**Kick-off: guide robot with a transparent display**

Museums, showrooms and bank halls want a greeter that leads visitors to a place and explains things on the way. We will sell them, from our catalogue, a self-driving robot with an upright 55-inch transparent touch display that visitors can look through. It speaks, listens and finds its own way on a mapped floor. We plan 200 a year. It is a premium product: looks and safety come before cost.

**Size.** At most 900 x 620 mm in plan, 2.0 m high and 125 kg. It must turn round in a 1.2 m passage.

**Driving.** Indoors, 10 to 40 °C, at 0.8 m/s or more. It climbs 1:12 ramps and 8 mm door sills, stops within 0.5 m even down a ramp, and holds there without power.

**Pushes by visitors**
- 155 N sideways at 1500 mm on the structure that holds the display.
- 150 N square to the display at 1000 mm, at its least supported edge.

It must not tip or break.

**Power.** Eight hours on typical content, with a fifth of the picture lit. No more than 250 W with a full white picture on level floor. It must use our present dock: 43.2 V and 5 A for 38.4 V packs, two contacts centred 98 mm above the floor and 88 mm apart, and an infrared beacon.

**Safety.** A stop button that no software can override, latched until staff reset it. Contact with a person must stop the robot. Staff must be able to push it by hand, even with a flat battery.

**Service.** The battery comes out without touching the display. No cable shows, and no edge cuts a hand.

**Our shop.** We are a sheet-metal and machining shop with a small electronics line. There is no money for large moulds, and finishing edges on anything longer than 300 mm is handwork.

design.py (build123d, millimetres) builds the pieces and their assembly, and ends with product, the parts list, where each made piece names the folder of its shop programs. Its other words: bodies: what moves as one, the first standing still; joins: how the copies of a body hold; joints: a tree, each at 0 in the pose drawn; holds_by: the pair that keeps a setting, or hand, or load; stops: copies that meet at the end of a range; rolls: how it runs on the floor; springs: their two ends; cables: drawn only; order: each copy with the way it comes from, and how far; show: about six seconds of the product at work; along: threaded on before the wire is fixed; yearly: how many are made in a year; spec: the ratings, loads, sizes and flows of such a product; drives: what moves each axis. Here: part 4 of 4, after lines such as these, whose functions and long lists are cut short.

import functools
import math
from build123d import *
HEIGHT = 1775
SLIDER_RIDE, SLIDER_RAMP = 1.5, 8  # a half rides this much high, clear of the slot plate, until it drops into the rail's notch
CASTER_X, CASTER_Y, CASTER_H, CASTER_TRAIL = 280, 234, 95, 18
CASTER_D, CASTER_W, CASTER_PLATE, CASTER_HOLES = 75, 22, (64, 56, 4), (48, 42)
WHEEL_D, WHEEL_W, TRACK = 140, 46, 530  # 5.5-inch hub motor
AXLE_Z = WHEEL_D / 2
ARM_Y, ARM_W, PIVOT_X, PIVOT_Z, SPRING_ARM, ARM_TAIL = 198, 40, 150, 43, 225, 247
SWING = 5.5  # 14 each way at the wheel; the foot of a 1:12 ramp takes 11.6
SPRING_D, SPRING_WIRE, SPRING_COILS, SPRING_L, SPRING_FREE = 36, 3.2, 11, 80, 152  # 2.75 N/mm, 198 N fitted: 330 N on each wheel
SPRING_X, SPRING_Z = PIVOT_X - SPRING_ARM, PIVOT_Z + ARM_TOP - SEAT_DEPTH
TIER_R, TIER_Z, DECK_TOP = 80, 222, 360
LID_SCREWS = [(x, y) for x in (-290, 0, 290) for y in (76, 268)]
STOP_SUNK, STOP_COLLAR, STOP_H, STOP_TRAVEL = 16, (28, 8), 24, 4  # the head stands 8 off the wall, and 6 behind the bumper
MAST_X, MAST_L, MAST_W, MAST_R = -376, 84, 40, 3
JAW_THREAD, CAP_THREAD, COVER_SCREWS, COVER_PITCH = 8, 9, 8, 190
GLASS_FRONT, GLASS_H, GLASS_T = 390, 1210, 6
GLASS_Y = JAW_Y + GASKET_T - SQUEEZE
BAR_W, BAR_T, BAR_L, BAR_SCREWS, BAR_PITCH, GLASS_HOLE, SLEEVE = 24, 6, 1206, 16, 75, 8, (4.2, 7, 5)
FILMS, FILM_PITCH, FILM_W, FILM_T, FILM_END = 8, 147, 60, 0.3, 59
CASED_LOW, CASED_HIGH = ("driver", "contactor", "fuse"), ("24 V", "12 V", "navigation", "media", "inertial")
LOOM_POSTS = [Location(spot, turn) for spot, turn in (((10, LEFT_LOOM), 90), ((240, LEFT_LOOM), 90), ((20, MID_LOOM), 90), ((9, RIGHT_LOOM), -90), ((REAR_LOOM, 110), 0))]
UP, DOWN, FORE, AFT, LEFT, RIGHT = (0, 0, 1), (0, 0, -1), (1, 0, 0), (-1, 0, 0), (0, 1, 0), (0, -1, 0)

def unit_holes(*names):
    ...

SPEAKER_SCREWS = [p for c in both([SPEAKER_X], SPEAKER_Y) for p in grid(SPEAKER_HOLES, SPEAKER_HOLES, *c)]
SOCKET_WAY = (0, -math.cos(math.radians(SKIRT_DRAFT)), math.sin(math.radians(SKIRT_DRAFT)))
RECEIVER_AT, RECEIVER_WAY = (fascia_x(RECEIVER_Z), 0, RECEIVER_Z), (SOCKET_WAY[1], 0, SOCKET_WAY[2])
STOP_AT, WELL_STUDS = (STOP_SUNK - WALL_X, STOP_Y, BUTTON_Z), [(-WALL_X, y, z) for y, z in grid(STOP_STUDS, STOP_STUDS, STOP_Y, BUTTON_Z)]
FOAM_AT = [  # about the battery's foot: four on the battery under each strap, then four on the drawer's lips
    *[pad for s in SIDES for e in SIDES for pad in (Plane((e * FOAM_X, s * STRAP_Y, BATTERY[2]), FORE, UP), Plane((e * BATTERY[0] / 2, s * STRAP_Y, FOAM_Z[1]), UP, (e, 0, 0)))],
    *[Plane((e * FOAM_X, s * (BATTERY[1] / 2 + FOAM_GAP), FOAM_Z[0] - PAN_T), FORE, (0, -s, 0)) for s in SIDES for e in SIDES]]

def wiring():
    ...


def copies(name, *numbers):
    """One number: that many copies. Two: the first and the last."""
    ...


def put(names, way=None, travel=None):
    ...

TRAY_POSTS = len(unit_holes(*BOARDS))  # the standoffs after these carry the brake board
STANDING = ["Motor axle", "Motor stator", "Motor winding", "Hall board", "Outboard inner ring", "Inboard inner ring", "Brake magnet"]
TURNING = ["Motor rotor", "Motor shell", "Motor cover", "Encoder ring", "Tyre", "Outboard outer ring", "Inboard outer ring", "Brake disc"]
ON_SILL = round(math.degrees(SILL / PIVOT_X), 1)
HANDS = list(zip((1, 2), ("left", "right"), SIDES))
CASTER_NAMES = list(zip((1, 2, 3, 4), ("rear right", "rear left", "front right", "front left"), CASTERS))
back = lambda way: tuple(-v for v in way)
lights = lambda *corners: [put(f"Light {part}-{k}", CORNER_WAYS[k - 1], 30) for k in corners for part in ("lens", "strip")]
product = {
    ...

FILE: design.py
    "joins": [
        # MIG fillets on the frame and the foot; projection-welded nuts; TIG on the drawer and the tier, ground flush
        *[["Floor plate-1", c, "weld"] for c in ["Left web-1", "Right web-1", "Rear bulkhead-1", "Front bulkhead-1"] + copies("Caster shelf", 4)
          + copies("Pivot lug", 4) + copies("Drawer hook", 2) + copies("Bumper rail", 2)],
        *[[f"{w} web-1", f"{b} bulkhead-1", "weld"] for w in ("Left", "Right") for b in ("Rear", "Front")],
        *[[f"Weld nut-{k}", "Right web-1" if k % 2 else "Left web-1", "weld"] for k in range(1, 5)],
        ["Left web-1", "Drawer guide-1", "weld"], ["Right web-1", "Drawer guide-2", "weld"], ["Battery drawer-1", "Drawer front-1", "weld"],
        ["Foot base-1", "Foot cheek-1", "weld"], *[[g, p, "weld"] for g in copies("Foot gusset", 2) for p in ("Foot base-1", "Foot cheek-1")],
        *[["Tier wall-1", c, "weld"] for c in ["Deck-1"] + copies("Wall tie", 6)], *[["Deck-1", c, "weld"] for c in copies("Hatch ledge", 2)],
        *[[f"Pivot bush-{k}", f"Pivot lug-{k}", "press"] for k in range(1, 5)],
        *[[f"{a}-{k}", f"{b}-{k}", "glue"] for k in (1, 2) for a, b in (("Bump buffer", "Spring cap"), ("Bumper", "Bumper rail"))],
        *[[f"Battery pad-{k + 1}", "Battery-1" if k < 8 else "Battery drawer-1", "glue"] for k in range(len(FOAM_AT))],
        *[[c, "Floor plate-1", "glue"] for c in copies("Droop buffer", 2)],
        # Studs and standoffs are self-clinching, and their knurled heads are not drawn
        *[[c, "Tier wall-1", "press"] for c in copies("Well stud", 4)], *[[c, "Battery drawer-1", "press"] for c in copies("Strap stud", 4)],
        *[[f"Contact stud-{k}", f"Charging contact-{(k + 1) // 2}", "press"] for k in range(1, 5)],
        *[[c, "Tray-1", "press"] for c in copies("Standoff", TRAY_POSTS)], *[[c, "Left web-1", "press"] for c in copies("Standoff", TRAY_POSTS + 1, TRAY_POSTS + 4)],
        *[[c, "Tray-1", "snap"] for c in copies("Grommet", 2)], *[[c, "Left web-1", "snap"] for c in copies("Web grommet", 4) + copies("Cable tie", 4)],
        *[[c, "Right web-1", "snap"] for c in copies("Web grommet", 5, 8)],
        *[[f"Skirt slider-{k}", "Left skirt-1" if k < 3 else "Right skirt-1", "glue"] for k in range(1, 5)],
        *[[f"Light lens-{k}", c, "glue"] for k in range(1, 5) for c in ("Left skirt-1" if k < 3 else "Right skirt-1", f"Light strip-{k}")],
        ["Antenna-1", "Right web-1", "glue"], ["Ledge pad-1", "Glass ledge-1", "glue"], ["Bar pad-1", "Clamp bar-1", "glue"], ["Corner guard-1", "Cover glass-1", "glue"],
        ["Jaw pad-1", "Mast spine-1", "glue"],
        # The panel's maker bonds films and source boards with conductive adhesive film
        *[[f"Driver film-{k}", c, "glue"] for k in range(1, FILMS + 1) for c in ("OLED panel-1", f"Source board-{(k + 3) // 4}")],
    ],
    "joints": [
        # The floor holds each arm at 0 against its spring. Below 0 the wheel drops into a dip.
        *[{"name": f"{hand} suspension", "type": "hinge", "on": "chassis", "moves": f"{hand} arm", "at": [PIVOT_X, side * ARM_Y, PIVOT_Z], "axis": list(LEFT),
           "range": [-SWING, SWING], "holds_by": "load"} for _, hand, side in HANDS],
        *[{"name": f"{hand} wheel", "type": "hinge", "on": f"{hand} arm", "moves": f"{hand} wheel", "at": [0, side * TRACK / 2, AXLE_Z], "axis": list(LEFT)} for _, hand, side in HANDS],
        *[{"name": f"{name} swivel", "type": "hinge", "on": "chassis", "moves": f"{name} fork", "at": [x, y, CASTER_H - 10], "axis": list(UP)} for _, name, (x, y) in CASTER_NAMES],
        *[{"name": f"{name} caster", "type": "hinge", "on": f"{name} fork", "moves": f"{name} caster", "at": [x - CASTER_TRAIL, y, CASTER_D / 2], "axis": list(LEFT)}
          for _, name, (x, y) in CASTER_NAMES],
        {"name": "stop", "type": "slide", "on": "chassis", "moves": "stop button", "at": list(STOP_AT), "axis": list(FORE), "range": [0, STOP_TRAVEL],
         "holds_by": ["Stop button-1", "Stop switch-1"]},
    ],
    "stops": [{"joint": f"{hand} suspension", "at": at, "between": [f"Swing arm-{k}", f"{buffer} buffer-{k}"]}
              for k, hand, _ in HANDS for at, buffer in ((SWING, "Bump"), (-SWING, "Droop"))],
    "springs": [{"copy": f"Suspension spring-{k}", "from": [f"{hand} arm", [SPRING_X, side * ARM_Y, SPRING_Z]], "to": ["chassis", [SPRING_X, side * ARM_Y, SPRING_Z + SPRING_L]]}
                for k, hand, side in HANDS],
    "drives": [{"joint": f"{hand} wheel", "by": [f"Motor stator-{k}", f"Motor rotor-{k}"], "rated": 4, "peak": 12, "speed": 820, "brake": True} for k, hand, _ in HANDS],
    "rolls": {"along": list(FORE), "wheels": [[f"{hand} wheel", f"Tyre-{k}"] for k, hand, _ in HANDS] + [[f"{name} caster", f"Caster wheel-{k}"] for k, name, _ in CASTER_NAMES]},
    # Rails
    #   38.4 V live, 30 A: battery, main fuse; from there to the main contactor, and by a 4 mm2 lead and an XT60 plug to the power board.
    #   38.4 V coil, 1 A: live rail, fuse F6, power button, the main contactor's coil.
    #   43.2 V charge, 5 A: dock contacts or socket, ideal diodes (0.2 W), fuse F4, live rail. It charges with the robot on or off.
    #   38.4 V bus, 30 A: main contactor, power board. The battery's minus is the return of all rails. Frame and tray are bonded to it at the
    #     battery's plug by 4 mm2, so that a fault blows the main fuse; none of the maker's boards is bonded.
    #   38.4 V drive, 15 A: fuse F1, stop relays K1 and K2 in series, then 22 ohm of precharge that K3 bridges half a second later, motor driver.
    #     Two 150 W hub motors draw 13 A together at peak torque; phases, Hall sensors, encoder and thermistor of each share one cable through the axle.
    #   24 V, 10 A: fuse F2, display converter; one lead to the display controller, and one of 1.5 mm2 (6.5 A) to the timing controller,
    #     which hands the panel's supply on to each source board. The flat cables carry signals only.
    #   12 V, 10 A: fuse F3, computer converter, navigation computer (lidar, depth camera, inertial sensor, CAN to driver and battery, RS-232 to the sensor board),
    #     media computer (camera, microphones, touch, speakers, antenna), sensor board (ultrasonic sensors, bumpers, docking receiver, lights, fans).
    #   38.4 V stop loop, 2.5 A: live rail, fuse F5, one break contact of the stop button, the key switch at "run", then the coils of all relays, and
    #     through the brake board's two relays in series the driver's enable and both brakes (each needs 20 W to pull in and 3 W to hold, on a lead of its own).
    #     The board's third relay lays the brakes side by side for 0.4 s; then they hold in series, at 8 W each.
    #     With the key at "push" it feeds the brakes alone, robot on or off, from the pack's reserve or the charger; with no pack, their levers free them.
    # Stops
    #   The sensor board has two channels, each with its own comparators, latches and stop contact, and with its own transistor, stop relay and brake relay.
    #   The stop latches come up set at each switch-on. Only the key clears them, turned to "reset" and let go.
    #   A bumper trips both channels as it is hit, and bars them for a second. While it stays pressed it opens only the driver's limit input
    #     toward its own end, so the robot can back off.
    #   Nothing closes by itself: it takes a fresh pulse from the controller, and the break contacts of both channels' four relays must show them open.
    #   The bumpers' 5 of stroke are for creeping at 0.05 m/s or less, as in reverse and on the dock. Lidar, depth camera and ultrasonic sensors
    #     slow it to that half a metre before anything in its way.
    "cables": wiring(),
    "order": [
        {"group": "left web", "steps": [put("Left web-1"), put(["Weld nut-2", "Weld nut-4"], DOWN, 20),
                                        put(copies("Standoff", TRAY_POSTS + 1, TRAY_POSTS + 4) + ["Drawer guide-1"], RIGHT, 40)]},
        {"group": "right web", "steps": [put("Right web-1"), put(["Weld nut-1", "Weld nut-3"], DOWN, 20), put("Drawer guide-2", LEFT, 40)]},
        put("Floor plate-1"), put(copies("Drawer hook", 2) + copies("Pivot lug", 4), UP, 30), put("@left web", UP, 60), put("@right web", UP, 60),
        put("Rear bulkhead-1", AFT, 60), put("Front bulkhead-1", FORE, 120),
        put(copies("Caster shelf", 4), UP, 220), put(copies("Bumper rail", 2), UP, 220),
        put(copies("Web grommet", 4) + ["Cable tie-4"], LEFT, 30), put(copies("Web grommet", 5, 8) + copies("Cable tie", 3), RIGHT, 30),
        put(["Pivot bush-1", "Pivot bush-3"], RIGHT, 20), put(["Pivot bush-2", "Pivot bush-4"], LEFT, 20),
        put("Pivot shaft-1", LEFT, 140), put("Pivot shaft-2", RIGHT, 140),
        *[put([f"Caster {part}-{k}" for part in ("plate", "fork", "wheel")], DOWN, 90) for k in range(1, 5)], put(copies("Caster screw", 16), DOWN, 80),
        put(copies("Spring rod", 2), UP, 220), put(copies("Rod nut", 2), DOWN, 20), put(copies("Droop buffer", 2), UP, 200),
        *[step for k, hand, side in HANDS for step in (
            {"group": f"{hand} drive", "steps": [put(f"Swing arm-{k}"), put([f"{n}-{k}" for n in STANDING + TURNING], UP, 100), put(f"Axle clamp-{k}", UP, 80),
                                                 put(copies("Axle screw", 4 * k - 3, 4 * k), UP, 80)]},
            put(f"@{hand} drive", UP, 240), put(copies("Shaft screw", 3 * k - 2, 3 * k), UP, 200), put(f"Suspension spring-{k}", UP, 160),
            {"group": f"{hand} cap", "steps": [put(f"Spring cap-{k}"), put(f"Bump buffer-{k}", DOWN, 20)]}, put(f"@{hand} cap", UP, 140))],
        put(copies("Preload nut", 2), UP, 80),
        {"group": "dock", "steps": [
            put("Docking panel-1"), put("Docking receiver-1", RECEIVER_WAY, 40), put("Receiver nut-1", back(RECEIVER_WAY), 40),
            *[step for k in (1, 2) for step in ({"group": f"contact {k}", "steps": [put(f"Charging contact-{k}"), put(copies("Contact stud", 2 * k - 1, 2 * k), AFT, 20)]},
                                                put(f"@contact {k}", AFT, 20))],
            put(copies("Contact nut", 4), FORE, 40), put(copies("Contact tag", 2), FORE, 40), put(copies("Tag nut", 2), FORE, 40)]},
        put("@dock", AFT, 60), put(copies("Dock screw", 4), AFT, 60),
        put("Frame earth tag-1", UP, 220), put("Frame earth screw-1", UP, 220),
        {"group": "lidar", "steps": [put("Lidar bracket-1"), put("Lidar-1", UP, 20), put(copies("Lidar screw", 4), DOWN, 50)]},
        put("@lidar", UP, 130), put(copies("Bracket screw", 2), RIGHT, 150),
        {"group": "depth camera", "steps": [put("Camera bracket-1"), put("Depth camera-1", FORE, 20), put(copies("Camera screw", 2), AFT, 70)]},
        put("@depth camera", FORE, 110), put(copies("Hat screw", 2), FORE, 110), put("Antenna-1", RIGHT, 160),
        put("Bumper-1", FORE, 160), put("Bumper-2", AFT, 160), put(copies("Skirt post", 4), UP, 210), put(copies("Post screw", 4), DOWN, 30),
        put("Slot plate-1", UP, 50),
        {"group": "tray", "steps": [put("Tray-1"), put(copies("Standoff", TRAY_POSTS), DOWN, 20), put(copies("Grommet", 2), UP, 20)]},
        put("@tray", UP, 30), put(copies("Tray screw", 6), UP, 30),
        {"group": "foot", "steps": [put("Foot base-1"), put("Foot cheek-1", UP, 20), put(copies("Foot gusset", 2), UP, 120)]},
        put("@foot", UP, 30), put(copies("Foot bolt", 4), UP, 140),
        put([f"{n}-1" for n in ("Display converter", "Computer converter", "Navigation computer", "Media computer", "Inertial sensor", "Display controller",
                                "Timing controller", "Touch controller", "Power board", "Sensor board", "Tray earth tag")] + copies("Speaker", 2) + copies("Fan", 2), UP, 130),
        put(copies("Unit screw", len(unit_holes(*CASED_HIGH) + SPEAKER_SCREWS)) + copies("Fan screw", 8) + copies("Board screw", TRAY_POSTS) + ["Tray earth screw-1"], UP, 130),
        put(copies("Loom post", len(LOOM_POSTS)), UP, 130), put(copies("Loom screw", len(LOOM_POSTS)), UP, 130),
        {"group": "spine", "steps": [put("Mast spine-1"), put("Jaw pad-1", LEFT, 40), put("Glass ledge-1", LEFT, 40), put("Ledge screw-1", LEFT, 40), put("Ledge pad-1", LEFT, 40)]},
        put("@spine", UP, 120), put(copies("Spine washer", 3), LEFT, 20), put(copies("Spine bolt", 3) + copies("Ledge bolt", 3), LEFT, 60),
        {"group": "tier", "steps": [
            {"group": "deck", "steps": [put("Deck-1"), put(copies("Hatch ledge", 2), DOWN, 20)]},
            put("Tier wall-1"), put("@deck", UP, 20), put(copies("Wall tie", 6), DOWN, 30),
            put(copies("Well stud", 4), AFT, 20), put("Stop well-1", FORE, 30), put(copies("Well nut", 4), FORE, 30),
            put(["Stop switch-1", "Stop button-1"], AFT, 60), put(["Power button-1", "Ultrasonic sensor-3"], AFT, 50), put(copies("Ultrasonic sensor", 2), FORE, 50),
            put(["Stop nut-1", "Power nut-1", "Sensor nut-3"], FORE, 40), put(copies("Sensor nut", 2), AFT, 40),
            put("Key switch-1", LEFT, 50), put("Key nut-1", RIGHT, 40)]},
        put("@tier", UP, HEIGHT - TIER_Z + 10), put(copies("Tie screw", 6), UP, 140),

        put(["Cover glass-1", "Touch sensor-1", "OLED panel-1"], LEFT, 300), put("Corner guard-1", RIGHT, 30), put(copies("Glass sleeve", BAR_SCREWS), LEFT, 30),
        {"group": "clamp", "steps": [put("Clamp bar-1"), put("Bar pad-1", RIGHT, 20)]},
        put("@clamp", LEFT, 30), put(copies("Bar screw", BAR_SCREWS), LEFT, 30),
        # Films and source boards come on the panel; they are folded back while the bar is fitted, then laid over it
        put(copies("Source board", 2), LEFT, 30), put(copies("Source washer", 6), LEFT, 30), put(copies("Source screw", 6), LEFT, 30), put(copies("Driver film", FILMS), LEFT, 30),
        {"group": "camera", "steps": [put("Camera holder-1"), put(["Mast camera-1", "Microphone array-1"], RIGHT, 20), put(copies("Module screw", 4), LEFT, 30)]},
        put("@camera", LEFT, 50), put(copies("Holder screw", 2), LEFT, 20),
        put("Mast cover-1", LEFT, 30), put(copies("Cover screw", COVER_SCREWS), LEFT, 20), put("Mast cap-1", UP, 10), put(copies("Cap screw", 2), UP, 20),
        # Switchgear, driver and battery go in last, as when they are changed
        put(["Motor driver-1", "Main contactor-1", "Main fuse-1", "Brake board-1"], LEFT, 170),
        put(copies("Bay screw", 8) + copies("Board screw", TRAY_POSTS + 1, TRAY_POSTS + 4), LEFT, 170),
        {"group": "drawer", "steps": [
            put("Battery drawer-1"), put(copies("Strap stud", 4), DOWN, 20), put("Drawer front-1", FORE, 20), put("Drawer handle-1", FORE, 20),
            put(copies("Handle screw", 2), AFT, 20), put(copies("Battery pad", 9, 12), UP, 40), put("Battery-1", UP, 60),
            *[put(f"Battery pad-{k + 1}", pad.z_dir, 20) for k, pad in enumerate(FOAM_AT[:8])],
            put(copies("Battery strap", 2), UP, 130), put(copies("Strap nut", 4), UP, 130)]},
        put("@drawer", FORE, 630), put(copies("Drawer screw", 2), FORE, 110),
        {"group": "left skirt", "steps": [put("Left skirt-1"), put(copies("Skirt slider", 2), RIGHT, 40), *lights(1, 2)]},
        {"group": "right skirt", "steps": [put("Right skirt-1"), put(copies("Skirt slider", 3, 4), LEFT, 40), *lights(3, 4),
                                           put("Charging socket-1", SOCKET_WAY, 40), put("Socket nut-1", back(SOCKET_WAY), 40)]},
        # Each half is set down on the bumper rails beside the docking panel, where its leads are plugged in, and slid home into the rails' notches
        *[{"put": [f"@{hand} skirt"], "path": [[0, side * SLIDER_RAMP, SLIDER_RIDE + 0.1], [0, side * 132, 0], [0, 0, 8], [0, side * 150, 0]]} for _, hand, side in HANDS],
        put(copies("Skirt screw", 4), UP, 190),
        put(copies("Lid", 2), UP, 20), put(copies("Lid screw", 2 * len(LID_SCREWS)), UP, 20),
    ],
    "show": [
        {"light": True, "seconds": 0.5},
        {"move": {"roll": 600}, "seconds": 1.6},
        {"move": {"roll": 700, "left suspension": ON_SILL, "right suspension": ON_SILL}, "seconds": 0.4},
        {"move": {"roll": 800, "left suspension": 0, "right suspension": 0}, "seconds": 0.4},
        {"move": {f"{name} swivel": 180 for _, name, _ in CASTER_NAMES}, "seconds": 0.8},
        {"move": {"roll": 0}, "seconds": 2},
        {"move": {"stop": STOP_TRAVEL}, "seconds": 0.3},
    ],
    "spec": {"size": [794, 616, HEIGHT], "grams": 116000, "volts": 38.4, "watts": 250, "run_hours": 8,
             "loads": [{"on": "Mast spine-1", "newtons": 155, "way": list(LEFT), "at": [MAST_X + MAST_L / 2, -MAST_W / 2, 1500]},
                       {"on": "Cover glass-1", "newtons": 150, "way": list(LEFT), "at": [GLASS_FRONT - 10, GLASS_Y, 1000]}]},
}
